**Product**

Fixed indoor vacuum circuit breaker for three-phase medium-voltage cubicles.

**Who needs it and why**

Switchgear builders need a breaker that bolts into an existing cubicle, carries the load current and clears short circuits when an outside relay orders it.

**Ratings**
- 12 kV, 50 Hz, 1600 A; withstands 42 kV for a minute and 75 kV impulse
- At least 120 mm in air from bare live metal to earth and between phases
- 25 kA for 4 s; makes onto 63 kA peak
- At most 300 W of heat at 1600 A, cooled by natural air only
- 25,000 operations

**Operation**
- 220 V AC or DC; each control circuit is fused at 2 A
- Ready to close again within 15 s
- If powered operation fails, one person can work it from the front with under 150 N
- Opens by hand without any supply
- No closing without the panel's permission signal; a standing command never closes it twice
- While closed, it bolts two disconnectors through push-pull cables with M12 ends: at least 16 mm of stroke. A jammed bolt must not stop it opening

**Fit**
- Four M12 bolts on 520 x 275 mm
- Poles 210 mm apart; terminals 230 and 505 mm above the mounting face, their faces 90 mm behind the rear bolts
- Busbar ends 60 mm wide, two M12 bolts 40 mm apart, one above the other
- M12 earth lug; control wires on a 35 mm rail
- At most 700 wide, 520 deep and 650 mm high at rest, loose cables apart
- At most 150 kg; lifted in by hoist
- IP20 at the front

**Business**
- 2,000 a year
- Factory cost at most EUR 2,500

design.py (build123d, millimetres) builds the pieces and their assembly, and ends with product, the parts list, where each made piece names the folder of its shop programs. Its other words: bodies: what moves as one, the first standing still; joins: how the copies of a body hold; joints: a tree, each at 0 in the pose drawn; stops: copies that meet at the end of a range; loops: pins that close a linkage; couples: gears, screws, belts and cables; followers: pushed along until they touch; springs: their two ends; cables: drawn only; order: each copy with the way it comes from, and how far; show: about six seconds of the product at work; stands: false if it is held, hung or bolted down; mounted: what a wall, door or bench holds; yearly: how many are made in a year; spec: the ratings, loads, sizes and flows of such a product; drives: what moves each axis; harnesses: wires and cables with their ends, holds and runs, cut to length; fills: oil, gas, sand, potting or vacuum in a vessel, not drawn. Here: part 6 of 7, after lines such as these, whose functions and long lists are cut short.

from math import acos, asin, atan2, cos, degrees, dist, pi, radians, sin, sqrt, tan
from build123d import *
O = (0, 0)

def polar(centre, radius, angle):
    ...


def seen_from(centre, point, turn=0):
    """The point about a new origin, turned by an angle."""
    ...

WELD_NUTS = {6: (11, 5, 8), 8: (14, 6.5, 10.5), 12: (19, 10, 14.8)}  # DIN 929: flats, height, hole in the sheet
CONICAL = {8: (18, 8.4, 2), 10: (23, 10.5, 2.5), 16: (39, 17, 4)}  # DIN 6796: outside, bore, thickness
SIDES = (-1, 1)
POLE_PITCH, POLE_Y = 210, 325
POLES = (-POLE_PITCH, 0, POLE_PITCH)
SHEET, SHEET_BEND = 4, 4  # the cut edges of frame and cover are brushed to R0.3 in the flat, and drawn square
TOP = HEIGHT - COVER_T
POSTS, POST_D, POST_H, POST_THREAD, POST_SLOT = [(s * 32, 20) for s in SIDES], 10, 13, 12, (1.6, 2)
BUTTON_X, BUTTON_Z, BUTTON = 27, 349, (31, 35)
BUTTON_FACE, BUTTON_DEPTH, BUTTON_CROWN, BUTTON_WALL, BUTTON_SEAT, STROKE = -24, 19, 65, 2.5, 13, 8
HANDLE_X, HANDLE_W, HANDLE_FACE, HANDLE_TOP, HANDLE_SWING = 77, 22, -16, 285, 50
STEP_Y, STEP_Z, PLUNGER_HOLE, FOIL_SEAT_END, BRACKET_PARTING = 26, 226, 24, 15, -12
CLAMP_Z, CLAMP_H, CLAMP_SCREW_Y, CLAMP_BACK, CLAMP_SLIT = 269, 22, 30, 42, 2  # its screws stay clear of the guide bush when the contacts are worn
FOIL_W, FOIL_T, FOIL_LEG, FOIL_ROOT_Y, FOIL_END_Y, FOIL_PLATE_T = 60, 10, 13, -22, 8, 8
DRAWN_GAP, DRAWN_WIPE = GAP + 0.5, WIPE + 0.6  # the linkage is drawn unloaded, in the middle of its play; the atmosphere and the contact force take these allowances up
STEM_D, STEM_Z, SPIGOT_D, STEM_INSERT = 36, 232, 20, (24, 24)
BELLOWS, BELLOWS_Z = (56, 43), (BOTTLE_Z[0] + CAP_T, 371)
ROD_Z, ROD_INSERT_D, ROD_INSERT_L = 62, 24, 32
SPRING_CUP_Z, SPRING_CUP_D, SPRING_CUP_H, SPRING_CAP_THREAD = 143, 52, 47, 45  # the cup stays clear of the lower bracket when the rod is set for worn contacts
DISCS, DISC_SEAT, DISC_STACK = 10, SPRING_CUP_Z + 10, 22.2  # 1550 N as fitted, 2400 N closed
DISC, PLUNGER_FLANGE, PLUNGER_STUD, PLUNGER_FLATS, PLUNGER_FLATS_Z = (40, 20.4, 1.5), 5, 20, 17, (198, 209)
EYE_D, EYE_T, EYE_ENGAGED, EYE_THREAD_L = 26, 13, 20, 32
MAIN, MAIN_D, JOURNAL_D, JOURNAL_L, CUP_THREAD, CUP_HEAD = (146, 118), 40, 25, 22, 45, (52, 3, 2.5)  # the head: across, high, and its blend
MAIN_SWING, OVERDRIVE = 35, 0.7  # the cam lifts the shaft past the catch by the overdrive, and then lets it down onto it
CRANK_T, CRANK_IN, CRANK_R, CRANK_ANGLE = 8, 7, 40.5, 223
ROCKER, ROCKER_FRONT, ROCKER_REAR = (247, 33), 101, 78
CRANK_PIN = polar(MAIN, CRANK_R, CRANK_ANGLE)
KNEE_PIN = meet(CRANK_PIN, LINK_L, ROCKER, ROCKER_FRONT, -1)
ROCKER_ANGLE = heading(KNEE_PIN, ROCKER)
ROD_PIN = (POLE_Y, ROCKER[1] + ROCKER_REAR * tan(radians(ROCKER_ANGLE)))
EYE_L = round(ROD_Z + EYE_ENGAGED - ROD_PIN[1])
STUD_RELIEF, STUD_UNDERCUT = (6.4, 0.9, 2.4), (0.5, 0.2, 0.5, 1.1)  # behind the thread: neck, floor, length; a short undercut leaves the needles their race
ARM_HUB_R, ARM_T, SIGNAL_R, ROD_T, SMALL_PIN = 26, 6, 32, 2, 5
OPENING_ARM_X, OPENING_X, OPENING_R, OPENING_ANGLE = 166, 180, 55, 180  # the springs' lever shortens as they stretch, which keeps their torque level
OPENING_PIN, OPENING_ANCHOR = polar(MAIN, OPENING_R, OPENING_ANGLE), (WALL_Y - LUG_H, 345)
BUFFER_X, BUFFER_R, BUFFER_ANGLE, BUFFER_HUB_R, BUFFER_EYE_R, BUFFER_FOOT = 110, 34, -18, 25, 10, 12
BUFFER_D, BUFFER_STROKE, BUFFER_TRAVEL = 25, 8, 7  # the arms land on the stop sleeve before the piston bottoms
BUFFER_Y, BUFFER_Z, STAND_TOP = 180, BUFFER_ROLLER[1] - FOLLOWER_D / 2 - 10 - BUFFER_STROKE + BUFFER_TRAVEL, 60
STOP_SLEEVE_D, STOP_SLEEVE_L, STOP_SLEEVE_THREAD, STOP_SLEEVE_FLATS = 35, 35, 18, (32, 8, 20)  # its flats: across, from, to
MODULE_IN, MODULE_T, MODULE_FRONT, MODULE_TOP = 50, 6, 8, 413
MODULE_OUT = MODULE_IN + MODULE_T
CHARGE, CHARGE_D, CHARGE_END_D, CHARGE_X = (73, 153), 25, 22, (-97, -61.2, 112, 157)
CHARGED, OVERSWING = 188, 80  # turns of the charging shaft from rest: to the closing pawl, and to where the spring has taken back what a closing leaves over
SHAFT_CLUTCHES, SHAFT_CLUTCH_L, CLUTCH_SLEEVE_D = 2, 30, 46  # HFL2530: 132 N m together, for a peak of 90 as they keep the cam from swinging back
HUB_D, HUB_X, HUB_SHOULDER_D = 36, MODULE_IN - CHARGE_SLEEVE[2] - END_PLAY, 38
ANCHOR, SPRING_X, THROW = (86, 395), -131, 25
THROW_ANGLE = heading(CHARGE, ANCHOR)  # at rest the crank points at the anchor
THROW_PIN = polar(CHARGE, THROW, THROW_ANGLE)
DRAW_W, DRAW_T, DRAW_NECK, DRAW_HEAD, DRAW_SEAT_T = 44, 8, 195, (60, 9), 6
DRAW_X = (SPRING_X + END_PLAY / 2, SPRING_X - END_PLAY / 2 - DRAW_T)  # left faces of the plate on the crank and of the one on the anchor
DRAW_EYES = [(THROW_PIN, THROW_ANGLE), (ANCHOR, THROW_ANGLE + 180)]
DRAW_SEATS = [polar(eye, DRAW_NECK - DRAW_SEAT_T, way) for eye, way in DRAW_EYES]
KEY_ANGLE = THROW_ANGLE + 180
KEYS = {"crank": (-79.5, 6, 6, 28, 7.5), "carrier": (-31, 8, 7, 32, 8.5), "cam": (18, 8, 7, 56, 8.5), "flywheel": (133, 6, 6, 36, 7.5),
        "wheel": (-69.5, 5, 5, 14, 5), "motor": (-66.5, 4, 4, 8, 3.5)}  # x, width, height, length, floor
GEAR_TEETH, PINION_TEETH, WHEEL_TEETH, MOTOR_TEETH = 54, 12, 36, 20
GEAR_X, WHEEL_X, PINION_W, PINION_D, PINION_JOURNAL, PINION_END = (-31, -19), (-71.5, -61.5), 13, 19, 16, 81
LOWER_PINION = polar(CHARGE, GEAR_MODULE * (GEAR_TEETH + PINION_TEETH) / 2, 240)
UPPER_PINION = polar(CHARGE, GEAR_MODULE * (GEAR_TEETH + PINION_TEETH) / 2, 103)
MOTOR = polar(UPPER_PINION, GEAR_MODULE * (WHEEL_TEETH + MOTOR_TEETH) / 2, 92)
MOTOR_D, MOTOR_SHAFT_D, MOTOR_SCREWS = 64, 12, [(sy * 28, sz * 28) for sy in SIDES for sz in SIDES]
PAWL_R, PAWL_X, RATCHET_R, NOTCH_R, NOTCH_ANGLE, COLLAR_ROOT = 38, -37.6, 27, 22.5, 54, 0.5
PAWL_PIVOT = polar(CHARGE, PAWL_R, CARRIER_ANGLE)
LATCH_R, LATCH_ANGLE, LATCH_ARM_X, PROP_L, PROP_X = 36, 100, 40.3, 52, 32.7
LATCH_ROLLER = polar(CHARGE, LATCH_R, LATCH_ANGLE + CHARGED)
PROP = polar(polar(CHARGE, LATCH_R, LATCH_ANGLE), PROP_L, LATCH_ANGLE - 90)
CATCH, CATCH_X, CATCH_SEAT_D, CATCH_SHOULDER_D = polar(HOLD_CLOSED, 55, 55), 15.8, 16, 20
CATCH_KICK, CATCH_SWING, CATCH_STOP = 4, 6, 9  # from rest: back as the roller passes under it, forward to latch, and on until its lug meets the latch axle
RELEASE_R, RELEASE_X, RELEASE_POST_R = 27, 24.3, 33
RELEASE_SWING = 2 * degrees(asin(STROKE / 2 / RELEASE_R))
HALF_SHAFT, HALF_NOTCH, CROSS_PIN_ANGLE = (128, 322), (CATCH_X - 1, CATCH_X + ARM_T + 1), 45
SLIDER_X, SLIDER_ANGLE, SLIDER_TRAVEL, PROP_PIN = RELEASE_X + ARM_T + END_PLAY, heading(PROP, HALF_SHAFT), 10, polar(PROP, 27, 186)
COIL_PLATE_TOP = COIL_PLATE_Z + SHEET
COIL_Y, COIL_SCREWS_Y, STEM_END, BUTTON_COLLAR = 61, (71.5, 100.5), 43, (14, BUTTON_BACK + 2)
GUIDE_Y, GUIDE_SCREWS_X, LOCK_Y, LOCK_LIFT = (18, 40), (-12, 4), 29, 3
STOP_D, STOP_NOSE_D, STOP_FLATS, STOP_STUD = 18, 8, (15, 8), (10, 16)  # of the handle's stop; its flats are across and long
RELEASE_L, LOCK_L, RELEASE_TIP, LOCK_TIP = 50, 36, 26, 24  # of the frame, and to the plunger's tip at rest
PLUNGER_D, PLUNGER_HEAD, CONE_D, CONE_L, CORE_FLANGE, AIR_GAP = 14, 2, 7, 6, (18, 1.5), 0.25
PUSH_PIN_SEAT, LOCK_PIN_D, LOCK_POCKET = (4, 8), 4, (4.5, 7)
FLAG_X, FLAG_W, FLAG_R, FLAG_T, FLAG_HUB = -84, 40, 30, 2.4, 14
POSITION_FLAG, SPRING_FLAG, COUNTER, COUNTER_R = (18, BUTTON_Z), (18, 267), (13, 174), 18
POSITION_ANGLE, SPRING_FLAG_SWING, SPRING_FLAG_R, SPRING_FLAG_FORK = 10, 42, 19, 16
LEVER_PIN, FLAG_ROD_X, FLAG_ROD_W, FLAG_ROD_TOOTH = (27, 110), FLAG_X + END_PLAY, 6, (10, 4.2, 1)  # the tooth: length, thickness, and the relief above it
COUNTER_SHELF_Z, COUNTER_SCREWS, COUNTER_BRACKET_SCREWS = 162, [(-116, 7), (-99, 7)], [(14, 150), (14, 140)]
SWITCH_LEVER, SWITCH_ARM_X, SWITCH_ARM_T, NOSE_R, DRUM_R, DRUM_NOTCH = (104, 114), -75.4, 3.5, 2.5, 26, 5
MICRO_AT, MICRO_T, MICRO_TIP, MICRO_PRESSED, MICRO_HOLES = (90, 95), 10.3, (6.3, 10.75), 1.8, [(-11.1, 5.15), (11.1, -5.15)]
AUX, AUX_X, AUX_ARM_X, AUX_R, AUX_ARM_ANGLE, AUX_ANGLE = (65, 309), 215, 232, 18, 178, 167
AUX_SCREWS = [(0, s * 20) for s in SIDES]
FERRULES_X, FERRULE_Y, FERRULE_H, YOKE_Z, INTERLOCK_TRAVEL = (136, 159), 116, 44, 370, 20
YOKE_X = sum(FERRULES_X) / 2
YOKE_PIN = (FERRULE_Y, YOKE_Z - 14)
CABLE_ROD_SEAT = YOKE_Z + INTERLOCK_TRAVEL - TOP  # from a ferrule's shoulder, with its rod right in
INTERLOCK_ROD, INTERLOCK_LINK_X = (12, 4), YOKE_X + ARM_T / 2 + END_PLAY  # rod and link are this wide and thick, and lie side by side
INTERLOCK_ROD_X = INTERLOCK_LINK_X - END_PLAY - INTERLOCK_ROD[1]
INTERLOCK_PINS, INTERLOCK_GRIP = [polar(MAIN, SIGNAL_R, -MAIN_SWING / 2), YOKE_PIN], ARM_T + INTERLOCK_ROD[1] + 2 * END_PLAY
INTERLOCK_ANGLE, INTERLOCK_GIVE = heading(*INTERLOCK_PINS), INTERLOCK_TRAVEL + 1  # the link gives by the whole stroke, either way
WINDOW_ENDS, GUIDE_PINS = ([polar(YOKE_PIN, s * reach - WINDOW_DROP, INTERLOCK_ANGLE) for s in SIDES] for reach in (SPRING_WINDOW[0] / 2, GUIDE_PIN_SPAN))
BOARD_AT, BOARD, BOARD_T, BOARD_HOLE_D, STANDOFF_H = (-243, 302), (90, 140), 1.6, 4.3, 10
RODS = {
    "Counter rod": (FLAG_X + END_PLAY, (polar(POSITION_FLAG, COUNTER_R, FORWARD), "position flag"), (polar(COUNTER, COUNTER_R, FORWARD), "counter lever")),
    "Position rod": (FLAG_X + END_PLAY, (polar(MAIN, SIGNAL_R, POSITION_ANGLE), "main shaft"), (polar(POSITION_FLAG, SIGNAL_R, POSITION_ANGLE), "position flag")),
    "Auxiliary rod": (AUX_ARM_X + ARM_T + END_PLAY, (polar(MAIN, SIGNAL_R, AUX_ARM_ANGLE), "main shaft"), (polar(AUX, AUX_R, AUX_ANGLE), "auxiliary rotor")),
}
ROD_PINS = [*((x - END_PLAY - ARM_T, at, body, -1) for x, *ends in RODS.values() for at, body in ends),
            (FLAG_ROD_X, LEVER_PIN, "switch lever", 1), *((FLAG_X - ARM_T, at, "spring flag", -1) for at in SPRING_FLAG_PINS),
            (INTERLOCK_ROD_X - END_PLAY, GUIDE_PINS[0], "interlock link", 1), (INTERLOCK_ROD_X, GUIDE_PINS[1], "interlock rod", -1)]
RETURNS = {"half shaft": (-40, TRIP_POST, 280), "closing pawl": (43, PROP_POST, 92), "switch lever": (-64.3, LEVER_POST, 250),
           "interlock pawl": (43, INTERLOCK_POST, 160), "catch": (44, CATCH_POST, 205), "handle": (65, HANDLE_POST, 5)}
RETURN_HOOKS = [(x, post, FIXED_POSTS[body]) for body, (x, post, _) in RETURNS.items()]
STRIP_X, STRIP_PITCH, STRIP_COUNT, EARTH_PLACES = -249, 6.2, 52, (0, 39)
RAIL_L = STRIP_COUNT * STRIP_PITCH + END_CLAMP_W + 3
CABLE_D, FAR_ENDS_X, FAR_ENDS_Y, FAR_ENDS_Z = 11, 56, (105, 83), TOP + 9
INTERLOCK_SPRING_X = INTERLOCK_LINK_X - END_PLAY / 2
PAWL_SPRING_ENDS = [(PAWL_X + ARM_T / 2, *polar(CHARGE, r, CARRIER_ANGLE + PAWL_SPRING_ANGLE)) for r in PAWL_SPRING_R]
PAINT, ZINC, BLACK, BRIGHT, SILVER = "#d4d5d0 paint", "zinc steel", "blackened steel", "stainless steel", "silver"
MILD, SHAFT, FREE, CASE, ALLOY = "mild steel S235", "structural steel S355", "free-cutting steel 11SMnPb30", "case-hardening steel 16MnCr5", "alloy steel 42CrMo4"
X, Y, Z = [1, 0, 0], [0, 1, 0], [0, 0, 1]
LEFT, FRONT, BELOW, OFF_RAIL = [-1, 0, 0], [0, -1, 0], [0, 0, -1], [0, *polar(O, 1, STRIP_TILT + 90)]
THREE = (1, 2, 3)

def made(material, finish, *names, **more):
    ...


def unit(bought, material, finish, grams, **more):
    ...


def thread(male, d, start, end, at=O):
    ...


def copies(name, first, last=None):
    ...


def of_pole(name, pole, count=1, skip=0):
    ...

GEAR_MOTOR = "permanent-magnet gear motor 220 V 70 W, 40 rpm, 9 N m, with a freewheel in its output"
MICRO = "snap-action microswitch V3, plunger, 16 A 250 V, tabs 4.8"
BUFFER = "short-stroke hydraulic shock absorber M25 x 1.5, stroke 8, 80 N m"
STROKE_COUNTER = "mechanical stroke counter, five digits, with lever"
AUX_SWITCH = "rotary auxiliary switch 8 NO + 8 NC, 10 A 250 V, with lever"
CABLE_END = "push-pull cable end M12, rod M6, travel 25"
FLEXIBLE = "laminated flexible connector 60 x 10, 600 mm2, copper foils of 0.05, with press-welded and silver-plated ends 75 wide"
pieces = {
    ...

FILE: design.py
    **made("stainless steel 316L", BRIGHT, "Bellows"),
    **made("brass C360", "brass", "Foot insert", "Lid insert", "Push pin"),
    **made(FREE, ZINC, "Spacer", "Flag stud", "Rod pin", "Interlock pin", "Button stem", "Rocker hub", "Bearing sleeve", "Catch spacer", "Pawl spacer"),
    **made("steel C45", ZINC, "Spring post", "Catch post", "Clutch sleeve", "Flywheel"),
    **made("steel C45", ZINC, "Handle stop", threads=[thread(True, STOP_STUD[0], 1 - MODULE_T, -STOP_STUD[1])]),
    **made("cast steel", ZINC, "Backstop housing", "Interlock yoke"),
    **made("steel C45", ZINC, "Stop sleeve", threads=[thread(False, BUFFER_D, 0, STOP_SLEEVE_THREAD)]),
    **made("bronze CuSn12", "bronze", "Saddle", "Flywheel spacer"),
    **made("stainless steel 304", BRIGHT, "Coil plate"),  # not magnetic: the locking magnet's plunger rests on it
    **made(FREE, "chrome", "Post screw", threads=[thread(True, 6, -2, -POST_THREAD)]),
    **made(FREE, PAINT, "Bearing cup", threads=[thread(True, CUP_THREAD, -3, -SHEET - JOURNAL_L)]),
    **made(FREE, ZINC, "Rod insert", threads=[thread(False, 12, 0, 23)]),
    **made(FREE, ZINC, "Spring cup", threads=[thread(False, SPRING_CAP_THREAD, SPRING_CUP_H, SPRING_CUP_H - 9.8)]),
    **made(FREE, ZINC, "Spring cap", threads=[thread(True, SPRING_CAP_THREAD, 0, 10)]),
    **made("steel C45", ZINC, "Spring plunger", threads=[thread(True, 12, STEM_Z - DISC_SEAT + 4, STEM_Z - DISC_SEAT + PLUNGER_STUD)]),
    **made("bolt steel 23MnB4", ZINC, "Rod eye", threads=[thread(True, 12, EYE_L - EYE_THREAD_L, EYE_L)]),
    **made(SHAFT, ZINC, "Main shaft", "Pole crank", "Spring arm", "Signal arm", "Pole link", "Rocker plate", "Left module plate", "Right module plate", "Handle arm", "Handle hub"),
    **made(SHAFT, ZINC, "Draw plate", "Spring seat", "Interlock pawl", "Centre crank", "Hold arm", "Buffer arm", "Shaft collar", "Crank washer"),
    **made(MILD, ZINC, "Floor block", "Wall block", "Module shim", "Foil plate", "Release crank", "Counter bracket", "Rail foot", "Closing slider", "Spring flag rod", "Interlock rod", "Interlock link", *RODS),
    **made(CASE, BLACK, "Charging shaft", "Cam", "Cam roller", "Latch roller", "Catch", "Closing pawl", "Drive pawl", "Upper pinion", "Lower pinion", "Linkage pin", "Rocker pin", "Pawl pin", "Hold pin"),
    **made("bearing steel 100Cr6", BLACK, "Closing roller"),
    **made(CASE, BLACK, "Roller stud", threads=[thread(True, 8, -STUD_RELIEF[2], -7.5)]),
    **made(ALLOY, BLACK, "Spring anchor", "Crank pin", "Latch axle", "Catch axle", "Half shaft", "Opening spring pin", "Charging gear", "Motor wheel", "Motor pinion", "Pawl carrier", "Spring crank"),
    **made(ALLOY, BLACK, "Latch arm", threads=[thread(False, 8, 0, HUB_X - LATCH_ARM_X, seen_from(CHARGE, LATCH_ROLLER))]),
    **made("spring steel", "spring steel", "Closing spring", "Opening spring", "Interlock spring"),
    **made("stainless steel 304", BRIGHT, "Return spring", "Catch spring", "Handle spring", "Button spring", "Pawl spring", "Plunger spring", "Lock spring"),
    **made("copper winding", "copper", "Release winding", "Lock winding"),
    **made("PBT-GF30 V0", "black plastic", "Release bobbin", "Lock bobbin"),
    **made(MILD, ZINC, "Release frame", "Lock frame"),
    **made(FREE, ZINC, "Release core", "Lock core", "Coil plunger", "Lock plunger"),
    **made("FR4", "green plastic", "Control board"),
    "Motor case": unit(GEAR_MOTOR, "steel", "black paint", 1900, threads=[thread(False, 5, 0, 12, at) for at in MOTOR_SCREWS]),
    "Motor shaft": unit(GEAR_MOTOR, "steel", "steel", 40),
    "Microswitch": unit(MICRO, "pbt", "black plastic", 6.1),
    "Microswitch plunger": unit(MICRO, "pbt", "red plastic", 0.1),
    "Buffer body": unit(BUFFER, "steel", BLACK, 230, threads=[thread(True, BUFFER_D, -3, -71)]),
    "Buffer rod": unit(BUFFER, "hardened steel", "chrome", 19),
    "Buffer shim": unit("shim ring DIN 988, 25 x 35 x 2", "steel", BLACK, 7.3),
    "Counter": unit(STROKE_COUNTER, "ABS", "black plastic", 35, threads=[thread(False, 3, COUNTER_SHELF_Z - COUNTER[1], COUNTER_SHELF_Z - COUNTER[1] + 7, (x - FLAG_X, y - COUNTER[0])) for x, y in COUNTER_SCREWS]),
    "Counter lever": unit(STROKE_COUNTER, "zinc", ZINC, 10),
    "Auxiliary switch": unit(AUX_SWITCH, "PBT-GF30 V0", "dark grey plastic", 380, threads=[thread(False, 5, 0, -10, at) for at in AUX_SCREWS]),
    "Auxiliary rotor": unit(AUX_SWITCH, "steel", ZINC, 55),
    "Cable ferrule": unit(CABLE_END, "steel", "chrome", 55, threads=[thread(True, 12, 0, -14)]),
    "Cable rod": unit(CABLE_END, "stainless steel 304", BRIGHT, 21, threads=[thread(True, 6, CABLE_ROD_SEAT - 5, CABLE_ROD_SEAT + 15)]),
    "Disc springs": unit("stack of 10 disc springs DIN 2093 B, 40 x 20.4 x 1.5, 2620 N", "spring steel", BLACK, 110),
    "Foil link": unit(FLEXIBLE, "copper", "copper", 440),
    "Foil pad": unit(FLEXIBLE, "copper", SILVER, 110),
    "Getter": unit("zirconium getter ring 56 x 48 x 0.5", "steel", "steel", 2),
    "Needle bearing": unit("drawn cup needle bearing HK3020, 30 x 37 x 20", "bearing steel 100Cr6", "bright steel", 39),
    "Inner ring": unit("inner ring IR 25 x 30 x 26.5, hardened and ground", "bearing steel 100Cr6", "bright steel", 45),
    **{name: unit("wrapped composite bush 12 x 14 x 12", "mild steel strip with sintered bronze and PTFE lining", "tin-plated steel", 3.7) for name in ("Link bush", "Rocker bush")},
    **{f"{joint} washer": unit("conical spring washer DIN 6796 M{}, {} x {} x {}, drawn flat".format(d, *CONICAL[d]), "spring steel", ZINC, grams)
       for joint, d, grams in (("Bracket", 10, 6.5), ("Stem", 16, 30), ("Foil", 8, 3.1), ("Clamp", 10, 6.5))},
    "Roller clutch": unit("drawn cup roller clutch HF1616, 16 x 22 x 16, 20 N m", "bearing steel 100Cr6", "bright steel", 14),
    "Handle clutch": unit("drawn cup roller clutch with needle bearings HFL1626, 16 x 22 x 26, 20 N m", "bearing steel 100Cr6", "bright steel", 24),
    "Shaft bearing": unit("drawn cup needle bearing HK2512, 25 x 32 x 12", "bearing steel 100Cr6", "bright steel", 20),
    "Shaft clutch": unit("drawn cup roller clutch with needle bearings HFL2530, 25 x 32 x 30, 66 N m", "bearing steel 100Cr6", "bright steel", 55),
    "Cam cage": unit("needle roller and cage assembly K 12 x 16 x 13", "bearing steel 100Cr6", "bright steel", 5.5),
    "Roller cage": unit("needle roller and cage assembly K 12 x 16 x 8", "bearing steel 100Cr6", "bright steel", 3),
    "Draw bush": unit("wrapped composite bush 16 x 18 x 8", "mild steel strip with sintered bronze and PTFE lining", "tin-plated steel", 3.2),
    "Pinion bush": unit("flanged composite bush 16 x 18 x 12, flange 24", "mild steel strip with sintered bronze and PTFE lining", "tin-plated steel", 6),
    "Ring nut": unit("slotted lock nut KM9, M45 x 1.5", "steel", ZINC, 120, threads=[thread(False, CUP_THREAD, 0, 10)]),
    **{name: unit(f"hexagon weld nut DIN 929 M{d}", MILD, PAINT, grams, threads=[thread(False, d, 0, WELD_NUTS[d][1])]) for name, d, grams in (("Post nut", 6, 2.8), ("Cover nut", 8, 5.3), ("Weld nut", 12, 14))},
    "Flywheel clip": unit("retaining washer DIN 6799 19", "spring steel", BLACK, 6.4),
    "Lever screw": unit("shoulder screw 8 x 30, M6, ISO 7379, 12.9", "steel", BLACK, 19, threads=[thread(True, 6, 0, -11)]),
    "Board standoff": unit("male-female hexagon standoff M4 x 10 + 4, 7 across flats, brass", "brass", "brass", 3.4, threads=[thread(True, 4, 0, -SHEET), thread(False, 4, STANDOFF_H, 2)]),
    **{name: unit(f"grooved pin ISO 8740, {d} x {length}", "steel", "bright steel", round(d * d * length * 0.0061, 1))
       for name, d, length in (("Cross pin", 3, 20), ("Hook pin", 4, 16), ("Handle pin", 4, 20), ("Closing pawl pin", 6, 10), ("Pawl stop", 8, 24))},
    "Plate rivet": unit("blind rivet 3.2 x 6, dome, aluminium, grip 1.5 to 3.5", "aluminium AlMg3.5", "aluminium", 0.3, set=True),
    **{f"{seat.title()} key": unit(f"parallel key DIN6885 A {w} x {h} x {length}, steel C45", "steel C45", "bright steel", round(w * h * length * 0.0074)) for seat, (_, w, h, length, _) in KEYS.items()},
    "Hat rail": unit("DIN rail 35 x 7.5, cut to length", "galvanised steel DX51D", ZINC, 120),
    "Rail terminal": unit("screw terminal for 35 mm rail, 6.2 wide, 4 mm2 32 A", "PA6 V0", "#9c9ca4 plastic", 9),
    "Earth terminal": unit("earth terminal for 35 mm rail, 6.2 wide, 4 mm2", "PA6 V0", "#d8c020 plastic", 20),
    "End clamp": unit("end clamp for 35 mm rail, 9.5 wide", "PA6 V0", "#9c9ca0 plastic", 10),
    "Loom grommet": unit("open grommet for a hole of 30 in 4 mm sheet", "rubber", "black rubber", 4),
    "Lead grommet": unit("open grommet for a hole of 12 in 4 mm sheet", "rubber", "black rubber", 1),
    "Tie mount": unit("self-adhesive cable tie mount 25 x 25", "PA6", "white plastic", 1.5),
    "Conduit": unit("corrugated conduit 35 x 29", "PA6", "#45454c plastic", 25),
    "Conduit sleeve": unit("adhesive heat-shrink sleeve 40", "PVC", "#1e1e20 plastic", 20),
    **{name: {"bought": standard, **({} if standard.startswith("DIN6799") else {"finish": ZINC})} for standard, names in {
        "ISO4762 M3x8": ["Counter screw"], "ISO4762 M3x35": ["Microswitch screw"], "ISO4762 M3x40": ["Setting screw"], "ISO4762 M4x6": ["Rail screw"],
        "ISO4762 M4x8": ["Counter bracket screw", "Board screw", "Coil screw", "Magnet screw", "Guard screw", "Rail foot screw"],
        "ISO4762 M5x10": ["Backstop screw"], "ISO4762 M5x12": ["Auxiliary screw"], "ISO4762 M5x16": ["Motor screw", "Guide screw"],
        "ISO4762 M6x16": ["Sink screw"], "ISO4762 M6x20": ["Bonding screw"], "ISO4762 M8x20": ["Module screw", "Crank screw"], "ISO4762 M8x25": ["Foil screw"], "ISO4762 M8x45": ["Upper foil screw"],
        "ISO4762 M10x20": ["Foot screw"], "ISO4762 M10x50": ["Bracket screw"], "ISO4762 M10x70": ["Clamp screw"], "ISO4762 M16x60": ["Stem screw"],
        "ISO7380 M8x16": ["Cover screw"], "ISO10642 M4x16": ["Lid screw"], "ISO10642 M6x10": ["Hatch screw"],
        "ISO4017 M8x25": ["Module bolt"], "ISO4017 M8x35": ["Floor screw"], "ISO4017 M12x25": ["Earth bolt"], "TAPPING 3.5x9.5": ["Fascia screw"], "TAPPING 3.5x13": ["Elbow screw"],
        "ISO4032 M3": ["Setting nut"], "ISO4032 M6": ["Bonding nut"], "ISO4032 M10": ["Stop nut"], "ISO4035 M6": ["Yoke nut", "Bolt nut"], "ISO4035 M12": ["Eye nut", "Ferrule nut"],
        "ISO7089 M3": ["Setting washer"], "ISO7089 M6": ["Bonding washer"], "ISO7089 M8": ["Cover washer", "Module washer", "Floor washer"], "ISO7089 M10": ["Foot washer"], "ISO7089 M12": ["Earth washer"],
        "DIN6799 4": ["Rod clip", "Interlock clip", "Push clip"], "DIN6799 6": ["Button clip", "Flag clip"], "DIN6799 9": ["Rocker clip", "Linkage clip", "Crank clip", "Motor clip", "Hold clip"], "DIN6799 12": ["Axle clip", "Pinion clip", "Draw clip"],
    }.items() for name in names},
}


def pinned(k):
    return [f"Linkage pin-{k}", f"Linkage clip-{k}"]


def cast_in(pole):
    return of_pole("Terminal", pole, 2) + of_pole("Foot insert", pole, 4) + of_pole("Lid insert", pole, 2)


SHAFT_ARMS = [*copies("Pole crank", 1, 4), *copies("Centre crank", 1, 2), "Hold arm-1", *copies("Spring arm", 1, 2), *copies("Buffer arm", 1, 2), *copies("Signal arm", 1, 3),
              *copies("Shaft collar", 1, 2)]
bodies = {
    "frame": ["Floor plate-1"],
    "charging gear": ["Charging gear-1"],
    "charging shaft": ["Charging shaft-1", "Crank key-1", "Carrier key-1", "Cam key-1", "Pawl carrier-1", "Pawl pin-1", "Cam-1", "Latch arm-1", "Closing roller-1", "Roller cage-1", "Roller stud-1",
                       "Spring crank-1", "Crank washer-1", "Crank screw-1", "Crank pin-1", "Draw clip-1", "Pawl spring-1", "Flywheel spacer-1", "Flywheel key-1", "Flywheel-1", "Flywheel clip-1"],
    **{f"draw plate {k}": [f"Draw plate-{k}", f"Draw bush-{k}", f"Spring seat-{k}"] for k in (1, 2)},
    "drive pawl": ["Drive pawl-1"],
    "upper pinion": ["Upper pinion-1", "Motor wheel-1", "Wheel key-1", "Pinion clip-1"],
    "lower pinion": ["Lower pinion-1", "Pinion clip-2"],
    "motor": ["Motor shaft-1", "Motor key-1", "Motor pinion-1", "Motor clip-1"],
    "handle": ["Handle arm-1", "Handle hub-1", "Handle-1", *copies("Handle pin", 1, 2), "Handle clutch-1", "Spring post-3"],
    "main shaft": ["Main shaft-1", *SHAFT_ARMS, *copies("Inner ring", 1, 2), *(copy for k in (*THREE, 10, 11) for copy in pinned(k)), *copies("Cam roller", 1, 2), *copies("Cam cage", 1, 2),
                   "Latch roller-1", "Hold pin-1", "Hold clip-1", *copies("Opening spring pin", 1, 2), "Interlock pin-1", "Interlock clip-1"],
    **{f"link {k}": [f"Pole link-{k}", *of_pole("Link bush", k, 2)] for k in THREE},
    **{f"rocker {k}": [*of_pole("Rocker plate", k, 2), f"Rocker hub-{k}", *of_pole("Rocker bush", k, 2), *pinned(3 + k)] for k in THREE},
    **{f"rod {k}": [*(f"{name}-{k}" for name in ("Insulating rod", "Rod insert", "Spring cup", "Spring cap", "Disc springs", "Rod eye", "Eye nut")), *pinned(6 + k)] for k in THREE},
    **{f"contact {k}": [*(f"{name}-{k}" for name in ("Moving stem", "Stem insert", "Contact cup", "Contact support", "Contact", "Bellows shield", "Stem clamp", "Clamp washer", "Clamp screw", "Spring plunger")),
                        f"Foil pad-{3 + k}", f"Foil plate-{3 + k}", *of_pole("Foil washer", k, 2, 6), *of_pole("Upper foil screw", k, 2)] for k in THREE},
    "buffer": ["Buffer rod-1"],
    "catch": ["Catch-1", "Catch post-1"],
    "half shaft": ["Half shaft-1", "Release crank-1", "Cross pin-1", "Crank clip-1", "Spring post-1"],
    "closing crank": ["Release crank-2", "Spring post-2"],
    "closing slider": ["Closing slider-1"],
    "closing pawl": ["Closing pawl-1", "Closing pawl pin-1", "Hook pin-1"],
    "interlock pawl": ["Interlock pawl-1", "Hook pin-2"],
    "trip coil": ["Coil plunger-1", "Push pin-1", "Push clip-1"],
    "closing coil": ["Coil plunger-2", "Push pin-2", "Push clip-2"],
    "open button": ["Open button-1", "Button stem-1", "Button clip-1"],
    "close button": ["Close button-1", "Button stem-2", "Button clip-2"],
    "lock": ["Lock plunger-1"],
    "position flag": ["Position flag-1"],
    "spring flag": ["Spring flag-1"],
    "spring flag rod": ["Spring flag rod-1"],
    "switch lever": ["Switch lever-1", "Spring post-4"],
    **{f"microswitch {k}": [f"Microswitch plunger-{k}"] for k in THREE},
    "counter lever": ["Counter lever-1"],
    "auxiliary rotor": ["Auxiliary rotor-1"],
    "interlock yoke": ["Interlock yoke-1", *copies("Cable rod", 1, 2), *copies("Yoke nut", 1, 4), "Interlock pin-2", "Interlock clip-2"],
    "interlock rod": ["Interlock rod-1", "Interlock spring-1"],
    "interlock link": ["Interlock link-1"],
    **{f"interlock bolt {k}": [f"Cable rod-{2 + k}", f"Bolt nut-{k}", f"Bolt nut-{2 + k}"] for k in (1, 2)},
    **{name.lower(): [f"{name}-1"] for name in RODS},
}
for number, (_, _, carrier, _) in enumerate(ROD_PINS, 1):
    bodies[carrier] += [f"Rod pin-{number}", f"Rod clip-{number}"]

MAGNETS = [("Release", 1), ("Release", 2), ("Lock", 1)]


def joined(how, base, *others):
    return [[other, base, how] for other in others]


joins = [
    # Screws that stay in, and have neither a conical washer nor a lock nut, get threadlocker, which is not listed as a join
    # MAG fillet welds; the nuts are projection-welded
    *joined("weld", "Floor plate-1", "Side plate-1", "Side plate-2", "Back wall-1", "Buffer stand-1", "Module pad-1", *copies("Weld nut", 1, 4), *copies("Cover nut", 1, 2), *copies("Hatch tab", 1, 6)),
    *joined("weld", "Back wall-1", "Side plate-1", "Side plate-2", "Top plate-1", *copies("Lug", 1, 8), *copies("Weld nut", 5, 6)),
    *joined("weld", "Top plate-1", "Side plate-1", "Side plate-2", "Switch hanger-1", *copies("Post nut", 1, 2)),
    *(seam for wall in ("Floor plate-1", "Back wall-1", "Top plate-1") for seam in joined("weld", wall, *copies("Partition", 1, 2))),
    *(seam for k in (1, 2) for seam in joined("weld", f"Side plate-{k}", f"Hook pocket-{k}", *copies("Earth boss", 2 * k - 1, 2 * k))),
    ["Handle hub-1", "Handle arm-1", "weld"],
    *joined("weld", "Main shaft-1", *SHAFT_ARMS),  # in a jig that sets each arm by spacers and a ground bar through its eye
    *joined("press", "Main shaft-1", *copies("Inner ring", 1, 2)),
    *([f"Opening spring pin-{k}", seat, "press"] for k, seat in enumerate(("Spring arm-1", "Spring arm-2", "Lug-7", "Lug-8"), 1)),
    *([f"Needle bearing-{k}", f"Bearing cup-{k}", "press"] for k in (1, 2)),
    ["Shaft bearing-1", "Bearing sleeve-1", "press"], *joined("press", "Clutch sleeve-1", *copies("Shaft clutch", 1, SHAFT_CLUTCHES)), *([f"Draw bush-{k}", f"Draw plate-{k}", "press"] for k in (1, 2)),
    *joined("press", "Left module plate-1", "Pinion bush-1", "Pinion bush-2", "Pawl stop-1", "Flag stud-1", "Flag stud-2", "Spring post-5", "Spring post-9"),
    *joined("press", "Right module plate-1", "Clutch sleeve-1", "Pinion bush-3", "Pinion bush-4", *copies("Spring post", 6, 8), "Spring post-10"),
    *([f"Spring post-{k}", seat, "press"] for k, seat in enumerate(("Release crank-1", "Release crank-2", "Handle arm-1", "Switch lever-1"), 1)),
    ["Roller clutch-1", "Backstop housing-1", "press"], ["Handle clutch-1", "Handle hub-1", "press"],
    *joined("press", "Handle arm-1", *copies("Handle pin", 1, 2)),
    ["Catch post-1", "Catch-1", "press"], *joined("press", "Spring crank-1", "Crank pin-1", "Charging shaft-1"), ["Pawl pin-1", "Pawl carrier-1", "press"], ["Cross pin-1", "Half shaft-1", "press"],
    *joined("press", "Closing pawl-1", "Closing pawl pin-1", "Hook pin-1"), ["Hook pin-2", "Interlock pawl-1", "press"],
    ["Button stem-1", "Open button-1", "press"], ["Button stem-2", "Close button-1", "press"],
    *([f"{kind} core-{k}", f"{kind} frame-{k}", "press"] for kind, k in MAGNETS), *([f"Push pin-{k}", f"Coil plunger-{k}", "press"] for k in (1, 2)),
    *([f"{kind} {piece}-{k}", f"{kind} bobbin-{k}", "glue"] for kind, k in MAGNETS for piece in ("winding", "core")),  # the winding is varnished, the core bonded
    *([f"{kind} clip-{k}", f"{kind} pin-{k}", "snap"] for kind, count in (("Hold", 1), ("Rod", len(ROD_PINS)), ("Interlock", len(INTERLOCK_PINS))) for k in range(1, count + 1)),
    ["Flywheel clip-1", "Charging shaft-1", "snap"], *joined("glue", "Left module plate-1", "Saddle-1", "Bearing sleeve-1"), ["Saddle-2", "Right module plate-1", "glue"],
    *joined("snap", "Hat rail-1", "Earth terminal-1", "Earth terminal-2", *copies("Rail terminal", 1, STRIP_COUNT - len(EARTH_PLACES))), ["End clamp-1", "Hat rail-1", "clamp"],
    ["Conduit-1", "Conduit elbow-1", "snap"],  # a cable tie, which is not drawn, holds it by a corrugation
    ["Conduit sleeve-1", "Conduit-1", "glue"], *joined("glue", "Top plate-1", *copies("Tie mount", 1, 4)), *joined("glue", "Floor plate-1", *copies("Tie mount", 5, 6)),
    *joined("glue", "Side plate-1", *copies("Tie mount", 7, 8)),
]
for k in THREE:
    joins += [
        *joined("press", f"Rocker hub-{k}", *of_pole("Rocker plate", k, 2), *of_pole("Rocker bush", k, 2)), *joined("press", f"Pole link-{k}", *of_pole("Link bush", k, 2)),
        *([f"Pole tube-{k}", insert, "overmould"] for insert in cast_in(k)),
        *([f"Insulating rod-{k}", f"{insert}-{k}", "overmould"] for insert in ("Rod insert", "Spring cup")),
        *joined("braze", f"Ceramic envelope-{k}", f"End cap-{k}", f"End cap-{3 + k}"), [f"Vapour shield-{k}", f"Ceramic envelope-{k}", "stake"],
        *joined("braze", f"End cap-{k}", f"End shield-{k}", f"Bellows-{k}"),
        *joined("braze", f"End cap-{3 + k}", f"End shield-{3 + k}", f"Fixed stem-{k}"),
        *joined("braze", f"Contact cup-{k}", f"Moving stem-{k}", f"Contact-{k}", f"Contact support-{k}"),
        *joined("braze", f"Contact cup-{3 + k}", f"Fixed stem-{k}", f"Contact-{3 + k}", f"Contact support-{3 + k}"),
        *joined("braze", f"Moving stem-{k}", f"Bellows shield-{k}", f"Stem insert-{k}"), [f"Getter-{k}", f"End cap-{3 + k}", "weld"], [f"Guide bush-{k}", f"End cap-{k}", "glue"],
    ]


def hinge(name, x, at, swing=None, on="frame", axis=X, **more):
    return {"name": name, "type": "hinge", "on": on, "moves": name, "at": [x, *at], "axis": axis, **({"range": swing} if swing else {}), **more}


def slide(name, at, axis, travel, on="frame", **more):
    return {"name": name, "type": "slide", "on": on, "moves": name, "at": list(at), "axis": axis, "range": travel, **more}


BOLTS_FREE = {"interlock link": 0}  # its spring's preload keeps the sprung link at its length
LIFTED = {**BOLTS_FREE, "main shaft": MAIN_SWING + OVERDRIVE}
RELEASED = {"lock": LOCK_LIFT, "close button": STROKE, **LIFTED}
joints = [
    # The gear takes the shaft along by the drive pawl; to close, the spring throws the shaft ahead of it, and the cam lifts the main shaft.
    hinge("charging gear", sum(GEAR_X) / 2, CHARGE, axis=LEFT, after={**RELEASED, "charging shaft": 0}),
    hinge("charging shaft", sum(GEAR_X) / 2, CHARGE, on="charging gear", axis=LEFT, after={**RELEASED, "charging gear": CHARGED}),
    hinge("drive pawl", PAWL_X + ARM_T / 2, PAWL_PIVOT, [0, 16], "charging shaft", LEFT),
    hinge("draw plate 1", DRAW_X[0] + DRAW_T / 2, THROW_PIN, on="charging shaft"),
    hinge("draw plate 2", DRAW_X[1] + DRAW_T / 2, ANCHOR),
    hinge("upper pinion", 0, UPPER_PINION),
    hinge("lower pinion", 0, LOWER_PINION),
    hinge("motor", -MODULE_IN, MOTOR),
    hinge("handle", HANDLE_X, LOWER_PINION, [0, HANDLE_SWING]),
    hinge("main shaft", 0, MAIN, [0, MAIN_SWING + OVERDRIVE + 0.4], after=BOLTS_FREE),
    *(hinge(f"link {k}", x, CRANK_PIN, on="main shaft") for k, x in enumerate(POLES, 1)),
    *(hinge(f"rocker {k}", x, ROCKER) for k, x in enumerate(POLES, 1)),
    *(slide(f"rod {k}", (x, POLE_Y, ROD_Z), Z, [0, DRAWN_GAP + DRAWN_WIPE + 0.3]) for k, x in enumerate(POLES, 1)),

    *(slide(f"contact {k}", (x, POLE_Y, DISC_SEAT + DISC_STACK), Z, [-DRAWN_WIPE - 0.3, 0], f"rod {k}") for k, x in enumerate(POLES, 1)),
    slide("buffer", (BUFFER_X, BUFFER_Y, BUFFER_Z), Z, [0, BUFFER_TRAVEL]),
    hinge("catch", CATCH_X + ARM_T / 2, CATCH, [-CATCH_KICK - 1, CATCH_STOP]),  # a trip throws it some degrees further back against its spring
    hinge("half shaft", 0, HALF_SHAFT, [0, RELEASE_SWING], after=LIFTED),
    hinge("closing crank", RELEASE_X + ARM_T / 2, HALF_SHAFT, [0, RELEASE_SWING + 0.5], axis=LEFT),
    slide("closing slider", (SLIDER_X + ROD_T / 2, *PROP), [0, *polar(O, 1, SLIDER_ANGLE)], [0, SLIDER_TRAVEL]),
    hinge("closing pawl", PROP_X + ARM_T / 2, PROP, [0, 22], axis=LEFT),
    hinge("interlock pawl", SLIDER_X + CRANK_T / 2, CATCH, [-CATCH_KICK - 1, CATCH_SWING + 0.7]),
    slide("open button", (-BUTTON_X, LOCK_Y, BUTTON_Z), Y, [0, STROKE]),
    slide("close button", (BUTTON_X, LOCK_Y, BUTTON_Z), Y, [0, STROKE], after={"lock": LOCK_LIFT}),
    slide("trip coil", (-BUTTON_X, COIL_Y, BUTTON_Z), Y, [0, STROKE]),
    slide("closing coil", (BUTTON_X, COIL_Y, BUTTON_Z), Y, [0, STROKE]),
    slide("lock", (BUTTON_X, LOCK_Y, COIL_PLATE_TOP), Z, [0, LOCK_LIFT]),
    hinge("position flag", FLAG_X, POSITION_FLAG),
    hinge("spring flag", FLAG_X, SPRING_FLAG, [-1, SPRING_FLAG_SWING + 5]),
    hinge("spring flag rod", FLAG_ROD_X + ROD_T / 2, LEVER_PIN, [-0.2, 11], "switch lever"),
    hinge("switch lever", -MODULE_OUT - 15, SWITCH_LEVER, [0, 11], axis=LEFT),
    *(slide(f"microswitch {k}", (-MODULE_OUT - (k - 0.5) * MICRO_T, MICRO_AT[0] - MICRO_TIP[0], MICRO_AT[1] + 6), Z, [-0.4, MICRO_PRESSED]) for k in THREE),
    hinge("counter lever", FLAG_X, COUNTER),
    hinge("auxiliary rotor", AUX_X, AUX),
    hinge("interlock rod", INTERLOCK_ROD_X + INTERLOCK_ROD[1] / 2, INTERLOCK_PINS[0], on="main shaft"),
    slide("interlock link", (INTERLOCK_SPRING_X, *GUIDE_PINS[0]), [0, *polar(O, 1, INTERLOCK_ANGLE)], [-INTERLOCK_GIVE, INTERLOCK_GIVE], "interlock rod", after={"main shaft": 0}),
    slide("interlock yoke", (YOKE_X, FERRULE_Y, TOP), Z, [0, INTERLOCK_TRAVEL + 1]),
    *(slide(f"interlock bolt {k}", (FAR_ENDS_X, y, FAR_ENDS_Z), LEFT, [0, INTERLOCK_TRAVEL + 1]) for k, y in enumerate(FAR_ENDS_Y, 1)),
    *(hinge(name.lower(), x + ROD_T / 2, at, on=body) for name, (x, (at, body), _) in RODS.items()),
]

loops = [
    *({"between": [f"link {k}", f"rocker {k}"], "at": [x, *KNEE_PIN], "axis": X} for k, x in enumerate(POLES, 1)),
    *({"between": [f"rocker {k}", f"rod {k}"], "type": "slot", "at": [x, *ROD_PIN], "axis": X, "along": [0, *polar(O, 1, ROCKER_ANGLE)]} for k, x in enumerate(POLES, 1)),
    *({"between": [name.lower(), body], "at": [x + ROD_T / 2, *at], "axis": X} for name, (x, _, (at, body)) in RODS.items()),
    {"between": ["interlock link", "interlock yoke"], "at": [INTERLOCK_LINK_X + INTERLOCK_ROD[1] / 2, *YOKE_PIN], "axis": X},
    *({"between": [f"draw plate {3 - k}", f"draw plate {k}"], "type": "slot", "at": [SPRING_X, *polar(seat, DRAW_SEAT_T / 2, way)], "axis": X, "along": [0, *polar(O, 1, way)]}
      for k, seat, (_, way) in zip((1, 2), DRAW_SEATS, DRAW_EYES)),
]

couples = [
    {"follows": "upper pinion", "drive": "charging gear", "ratio": GEAR_TEETH / PINION_TEETH, "between": ["Upper pinion-1", "Charging gear-1"]},
    {"follows": "lower pinion", "drive": "charging gear", "ratio": GEAR_TEETH / PINION_TEETH, "between": ["Lower pinion-1", "Charging gear-1"]},
    {"follows": "motor", "drive": "upper pinion", "ratio": -WHEEL_TEETH / MOTOR_TEETH, "between": ["Motor pinion-1", "Motor wheel-1"]},
    *({"follows": f"interlock bolt {k}", "drive": "interlock yoke", "ratio": 1, "cable": True} for k in (1, 2)),
]

followers = [{"joint": joint, "between": between, "toward": toward} for joint, toward, *between in [
    ("trip coil", -1, "Coil plunger-1", "Button stem-1"),
    ("closing coil", -1, "Coil plunger-2", "Button stem-2"),
    ("closing crank", -1, "Release crank-2", "Push pin-2"),
    ("closing slider", -1, "Closing slider-1", "Spring post-2"),
    ("closing pawl", -1, "Closing pawl pin-1", "Closing slider-1"),
    ("drive pawl", -1, "Drive pawl-1", "Pawl stop-1", "Charging gear-1"),
    ("switch lever", 1, "Switch lever-1", "Spring crank-1"),
    ("spring flag rod", 1, "Spring flag rod-1", "Flag stud-2"),
    ("spring flag", 1, "Rod pin-8", "Spring flag rod-1"),
    *((f"microswitch {k}", 1, f"Microswitch plunger-{k}", "Switch lever-1") for k in THREE),
    *((f"contact {k}", 1, f"Contact-{k}", f"Contact-{3 + k}") for k in THREE),
    ("buffer", 1, "Buffer rod-1", "Cam roller-2"),
    ("catch", 1, "Catch-1", "Latch roller-1"),
    ("interlock pawl", 1, "Interlock pawl-1", "Catch post-1", "Closing slider-1"),
]]


def pulling(copy, body, x, moving, fixed):
    return {"copy": copy, "from": [body, [x, *moving]], "to": ["frame", [x, *fixed]]}


springs = [
    {"copy": "Closing spring-1", "from": ["draw plate 2", [SPRING_X, *DRAW_SEATS[1]]], "to": ["draw plate 1", [SPRING_X, *DRAW_SEATS[0]]]},
    *(pulling(f"Opening spring-{k}", "main shaft", s * OPENING_X, OPENING_PIN, OPENING_ANCHOR) for k, s in enumerate(SIDES, 1)),
    *(pulling(copy, body, *hooks) for copy, body, hooks in zip([*copies("Return spring", 1, 4), "Catch spring-1", "Handle spring-1"], RETURNS, RETURN_HOOKS)),
    *({"copy": f"Button spring-{k}", "from": [body, [s * BUTTON_X, BUTTON_COLLAR[1], BUTTON_Z]], "to": ["frame", [s * BUTTON_X, GUIDE_Y[0], BUTTON_Z]]} for k, s, body in ((1, -1, "open button"), (2, 1, "close button"))),
    *({"copy": f"Plunger spring-{k}", "from": ["frame", [s * BUTTON_X, COIL_Y, BUTTON_Z]], "to": [body, [s * BUTTON_X, STEM_END + PLUNGER_HEAD, BUTTON_Z]]} for k, s, body in ((1, -1, "trip coil"), (2, 1, "closing coil"))),
    {"copy": "Lock spring-1", "from": ["lock", [BUTTON_X, LOCK_Y, COIL_PLATE_TOP + LOCK_TIP]], "to": ["frame", [BUTTON_X, LOCK_Y, COIL_PLATE_TOP + LOCK_TIP + LOCK_LIFT + LOCK_POCKET[1]]]},
    {"copy": "Interlock spring-1", "from": ["interlock rod", [INTERLOCK_SPRING_X, *WINDOW_ENDS[0]]], "to": ["interlock link", [INTERLOCK_SPRING_X, *WINDOW_ENDS[1]]], "window": True},
    {"copy": "Pawl spring-1", "from": ["charging shaft", PAWL_SPRING_ENDS[0]], "to": ["drive pawl", PAWL_SPRING_ENDS[1]]},
    *({"copy": f"Disc springs-{k}", "from": [f"rod {k}", [x, POLE_Y, DISC_SEAT]], "to": [f"contact {k}", [x, POLE_Y, DISC_SEAT + DISC_STACK]]} for k, x in enumerate(POLES, 1)),
    *({"copy": f"Bellows-{k}", "from": ["frame", [x, POLE_Y, BELLOWS_Z[0]]], "to": [f"contact {k}", [x, POLE_Y, BELLOWS_Z[1]]]} for k, x in enumerate(POLES, 1)),
    *({"copy": f"Foil link-{k}", "from": ["frame", [x, POLE_Y + FOIL_ROOT_Y, STEP_Z]], "to": [f"contact {k}", [x, POLE_Y + FOIL_ROOT_Y, CLAMP_Z]]} for k, x in enumerate(POLES, 1)),
]


def put(what, way=None, travel=30, **more):
    return {"put": [what] if isinstance(what, str) else what, **({"from": way, "travel": travel} if way else {}), **more}


def group(name, *steps):
    return {"group": name, "steps": list(steps)}


def pin_steps(numbers, *way_in):
    return put([f"Linkage pin-{k}" for k in numbers], path=[[-36, 0, 0], *way_in]), put([f"Linkage clip-{k}" for k in numbers], FRONT, 15)


def rod_pin_steps(k, *way_in, clip=([0, -15, 0],)):
    return put(f"Rod pin-{k}", path=[[12, 0, 0], *way_in]), put(f"Rod clip-{k}", path=list(clip))


def pole_steps(k):
    def own(*names):
        return [f"{name}-{k}" for name in names]

    def upper(*names):
        return [f"{name}-{3 + k}" for name in names]

    return [
        group(f"moving end {k}", put(own("Moving stem")), put(own("Stem insert"), BELOW), put(own("Contact cup"), Z), put(own("Contact support"), Z), put(own("Contact"), Z), put(own("Bellows shield"), BELOW, 150),
              put(own("Bellows"), BELOW, 150), put(own("End shield"), BELOW, 120), put(own("End cap"), BELOW, 110)),
        group(f"fixed end {k}", put(own("Fixed stem")), put(upper("End cap"), BELOW, 60), put(upper("End shield") + own("Getter"), BELOW, 60), put(upper("Contact cup"), BELOW),
              put(upper("Contact support"), BELOW), put(upper("Contact"), BELOW)),
        group(f"interrupter {k}", put(own("Ceramic envelope")), put(own("Vapour shield"), Z, 110), put(f"@moving end {k}", BELOW, 80), put(f"@fixed end {k}", Z, 60)),
        group(f"current link {k}", put(own("Foil link", "Foil pad") + upper("Foil pad")), put(own("Lower bracket"), BELOW), put(own("Stem clamp"), Z), put(own("Foil plate") + upper("Foil plate"), X, 70),
              put(of_pole("Foil washer", k, 2), BELOW), put(of_pole("Foil screw", k, 2), BELOW, 40), put(of_pole("Foil washer", k, 2, 6), Z), put(of_pole("Upper foil screw", k, 2), Z, 50)),
        group(f"insulating rod {k}", put(own("Rod insert", "Spring cup")), put(own("Insulating rod"), X, 90), put(own("Disc springs"), Z, 45), put(own("Spring plunger"), Z, 45),
              put(own("Spring cap"), Z, 75), put(own("Eye nut"), BELOW), put(own("Rod eye"), BELOW)),
        group(f"current path {k}", put(f"@interrupter {k}"), put(own("Guide bush"), BELOW, 120), put(f"@current link {k}", BELOW, 70), put(own("Clamp washer"), X), put(own("Clamp screw"), X, 60),
              put(own("Upper bracket"), Z), put(own("Stem washer"), Z), put(own("Stem screw"), Z, 70), put(own("Heat sink"), Z), put(of_pole("Sink screw", k, 2), Z, 45),
              put(f"@insulating rod {k}", BELOW, 50)),
        group(f"pole {k}", put(cast_in(k)), put(own("Pole tube"), X, 170), put(f"@current path {k}", Z, 550),
              put(of_pole("Bracket washer", k, 4), Y), put(of_pole("Bracket screw", k, 4), Y, 70), put(own("Pole lid"), Z), put(of_pole("Lid screw", k, 2), Z)),
        put(f"@pole {k}", Z, 60), put(of_pole("Foot washer", k, 4), BELOW, 65), put(of_pole("Foot screw", k, 4), BELOW, 85),
    ]


STRIP = [f"Earth terminal-{EARTH_PLACES.index(k) + 1}" if k in EARTH_PLACES else f"Rail terminal-{k + 1 - sum(e < k for e in EARTH_PLACES)}" for k in range(STRIP_COUNT)]


def row_steps():
    """The terminals snap onto the rail one after the other, and the earth terminals bite into it; the end clamp slides on from the right."""
    return [*(put(name, OFF_RAIL) for name in STRIP), put("End clamp-1", X, RAIL_L - STRIP_COUNT * STRIP_PITCH + 2)]


order = [
    group("wall", put("Back wall-1"), put([*copies("Lug", 1, 6), *copies("Weld nut", 5, 6)], BELOW), put(copies("Lug", 7, 8), FRONT), put(copies("Partition", 1, 2), FRONT, 250)),
    group("roof", put("Top plate-1"), put(["Switch hanger-1", *copies("Post nut", 1, 2)], BELOW)),
    put("Floor plate-1"), put(["Buffer stand-1", "Module pad-1", *copies("Weld nut", 1, 4), *copies("Hatch tab", 1, 6)], Z), put(copies("Cover nut", 1, 2), Y), put(copies("Side plate", 1, 2), Z),
    put(["Hook pocket-2", *copies("Earth boss", 1, 2)], LEFT), put(["Hook pocket-1", *copies("Earth boss", 3, 4)], X), put("@wall", Z, 450), put("@roof", Z, 170),
    put(copies("Tie mount", 1, 4), BELOW), put([*copies("Tie mount", 5, 6), "Loom grommet-1"], Z), put("Opening spring pin-3", LEFT), put("Opening spring pin-4", path=[[10, 0, 0], [0, -160, 0]]),
    put("Earth washer-1", LEFT), put("Earth bolt-1", LEFT), put("Bonding washer-1", X), put("Bonding screw-1", X), put("Bonding nut-1", LEFT),
    put("Buffer shim-1", FRONT, 220), put("Stop sleeve-1", FRONT, 220), put(["Buffer body-1", "Buffer rod-1"], BELOW, 105),
    *(step for k in THREE for step in (
        group(f"link set {k}", put(f"Pole link-{k}"), put(of_pole("Link bush", k, 2), X)),
        group(f"rocker set {k}", put(f"Rocker hub-{k}"), *(put([f"Rocker plate-{n}", f"Rocker bush-{n}"], way) for n, way in ((2 * k - 1, LEFT), (2 * k, X))),
              put(f"@link set {k}", Z), *pin_steps([3 + k])),
        put(f"@rocker set {k}", path=[[0, -100, 0], [0, 0, 19], [0, -250, 0]]))),
    put(["Rocker pin-1", "Rocker pin-3"], path=[[-49, 0, 0], [0, 108, 0], [49, 0, 0], [0, 0, -45]]),
    put("Rocker pin-2", path=[[-POLE_PITCH / 2, 0, 0], [0, 108, 0], [-POLE_PITCH / 2, 0, 0], [0, 0, -45]]), put(copies("Rocker clip", 1, 3), BELOW, 45),
    *(group(f"cam roller set {k}", put(f"Cam roller-{k}"), put(f"Cam cage-{k}", X)) for k in (1, 2)),
    group("sprung link", put("Interlock rod-1"), put("Interlock link-1", X), put("Rod pin-10", LEFT), put("Rod clip-10", FRONT, 15), *rod_pin_steps(11), put("Interlock spring-1", X)),
    group("main shaft set", put("Main shaft-1"),
          *(put(arm, LEFT, 300) for arm in ("Centre crank-1", "Shaft collar-1", "Signal arm-1", "Spring arm-1", "Pole crank-2", "Pole crank-1")),
          *(put(arm, X, 300) for arm in ("Centre crank-2", "Hold arm-1", "Shaft collar-2", "Buffer arm-1", "Buffer arm-2", "Signal arm-3", "Spring arm-2", "Pole crank-3", "Pole crank-4", "Signal arm-2")),
          put(["Opening spring pin-1", "Inner ring-1"], LEFT), put(["Opening spring pin-2", "Inner ring-2"], X), put("@cam roller set 1", FRONT), *pin_steps([10]),
          put("@cam roller set 2", Y), put("Linkage pin-11", LEFT, 36), put("Linkage clip-11", Z, 15), put("Latch roller-1", Z), put("Hold pin-1", X), put("Hold clip-1", Z, 20),
          put(["Position rod-1", "Auxiliary rod-1", "@sprung link"], Z), *rod_pin_steps(3, clip=([0, 0, 30],)), *rod_pin_steps(5), put("Interlock pin-1", path=[[13, 0, 0], [0, 40, 0]]), put("Interlock clip-1", Z, 15)),
    *(put([f"Cable ferrule-{k}", f"Cable rod-{k}"], Z, 65) for k in (1, 2, 3, 4)),
    *(put(what, path=[[0, 0, -drop], [0, -150, 0]]) for what, drop in ((copies("Ferrule nut", 1, 2), 75), (copies("Yoke nut", 1, 2), 15), ("Interlock yoke-1", 12), (copies("Yoke nut", 3, 4), 6))),
    put(["@main shaft set", *copies("Ring nut", 1, 2)], path=[[0, 0, 4], [0, -14, 0], [0, 0, 4], [0, -190, 0]]),
    *(step for k, way in ((1, LEFT), (2, X)) for step in (group(f"bearing {k}", put(f"Needle bearing-{k}"), put(f"Bearing cup-{k}", way)), put(f"@bearing {k}", way))),
    *pin_steps(THREE),
    put("Interlock pin-2", LEFT, 14), put("Interlock clip-2", FRONT, 15),
    put(copies("Ferrule nut", 3, 4), LEFT, 80), put(copies("Bolt nut", 1, 2), LEFT), put(copies("Bolt nut", 3, 4), LEFT),

    group("roller set", put("Closing roller-1"), put("Roller cage-1", LEFT)),
    group("charging set", put("Charging shaft-1"), put(["Carrier key-1", "Cam key-1"], [0, *polar(O, 1, KEY_ANGLE)]), put("Pawl carrier-1", LEFT, 100), put("Drive pawl-1", X), put("Pawl pin-1", X),
          put("Pawl spring-1", X), put("Charging gear-1", X, 200), put("Cam-1", X, 170), put("Latch arm-1", X, 160), put("@roller set", LEFT, 10), put("Roller stud-1", LEFT, 18)),
    group("interlock set", put("Interlock pawl-1"), put("Hook pin-2", X)),
    group("catch set", put("Catch axle-1"), put("Catch-1", X, 45), put("Catch post-1", X), put("Catch spacer-1", X, 40), put("@interlock set", X), put("Pawl spacer-1", X)),
    group("pawl set", put("Closing pawl-1"), put("Closing pawl pin-1", LEFT), put("Hook pin-1", X)),
    group("latch set", put("Half shaft-1"), put("Release crank-1", LEFT, 35), put("Cross pin-1", [0, *polar(O, 1, CROSS_PIN_ANGLE - RELEASE_SWING / 2)]), put("Release crank-2", X, 35),
          put("Spring post-1", LEFT), put("Spring post-2", X), put("Closing slider-1", X), put("Crank clip-1", Y), put("Latch axle-1", LEFT), put("@pawl set", X),
          put(copies("Axle clip", 1, 2), Z), put("@catch set", Y, 70)),
    *(group(f"{kind} coil {k}", put(f"{kind} bobbin-{k}"), put(f"{kind} winding-{k}", in_place="wound")) for kind, k in MAGNETS),
    *(step for k in (1, 2) for step in (
        group(f"armature {k}", put(f"Coil plunger-{k}"), put(f"Push pin-{k}", Y), put(f"Plunger spring-{k}", Y, 80)),
        group(f"release {k}", put(f"Release frame-{k}"), put(f"@Release coil {k}", BELOW), put(f"Release core-{k}", Y), put(f"@armature {k}", FRONT, 65), put(f"Push clip-{k}", LEFT, 15)))),
    group("locking magnet", put("Lock frame-1"), put("@Lock coil 1", Y, 45), put("Lock core-1", Z), put("Lock spring-1", BELOW, 40), put("Lock plunger-1", BELOW)),
    group("coil set", put("Coil plate-1"), put("Lead grommet-1", Z), put("Button guide-1", BELOW), put("@release 1", BELOW), put("@release 2", BELOW),
          put(copies("Guide screw", 1, 2) + copies("Coil screw", 1, 4), Z), put(copies("Button stem", 1, 2), FRONT, 45), put(copies("Button clip", 1, 2), LEFT, 15),
          put(copies("Button spring", 1, 2), FRONT, 40), put(["Open button-1", "Close button-1"], FRONT), put("@locking magnet", Z), put(copies("Magnet screw", 1, 2), Z, 40)),
    group("right plate", put("Right module plate-1"), put(["Saddle-2", "Pinion bush-3", "Pinion bush-4", "Spring post-6", "Spring post-7", "Spring post-10"], LEFT),
          put(["Clutch sleeve-1", "Handle stop-1", "Spring post-8"], X), put("Shaft clutch-1", LEFT, 35), put("Shaft clutch-2", X, 35), put("Stop nut-1", LEFT)),
    *(group(f"draw bar {k}", put(f"Draw plate-{k}"), put(f"Draw bush-{k}", X), put(f"Spring seat-{k}", [0, *polar(O, -1, way)], 220)) for k, (_, way) in enumerate(DRAW_EYES, 1)),
    group("spring unit", put("@draw bar 1"), *(put(what, [0, *polar(O, -1, THROW_ANGLE)], 260) for what in ("Closing spring-1", "@draw bar 2"))),
    group("lever set", put("Switch lever-1"), put("Spring post-4", X)),
    group("flag set", put("Spring flag-1"), put("Spring flag rod-1", X), *rod_pin_steps(8, clip=([0, 0, -15],)), *rod_pin_steps(9, clip=([0, 0, 15],))),
    group("backstop", put("Backstop housing-1"), put("Roller clutch-1", X)),
    group("handle set", put("Handle arm-1"), put("Handle hub-1", LEFT), put("Handle clutch-1", X), put("Spring post-3", LEFT), put("Handle-1", FRONT), put(copies("Handle pin", 1, 2), X)),
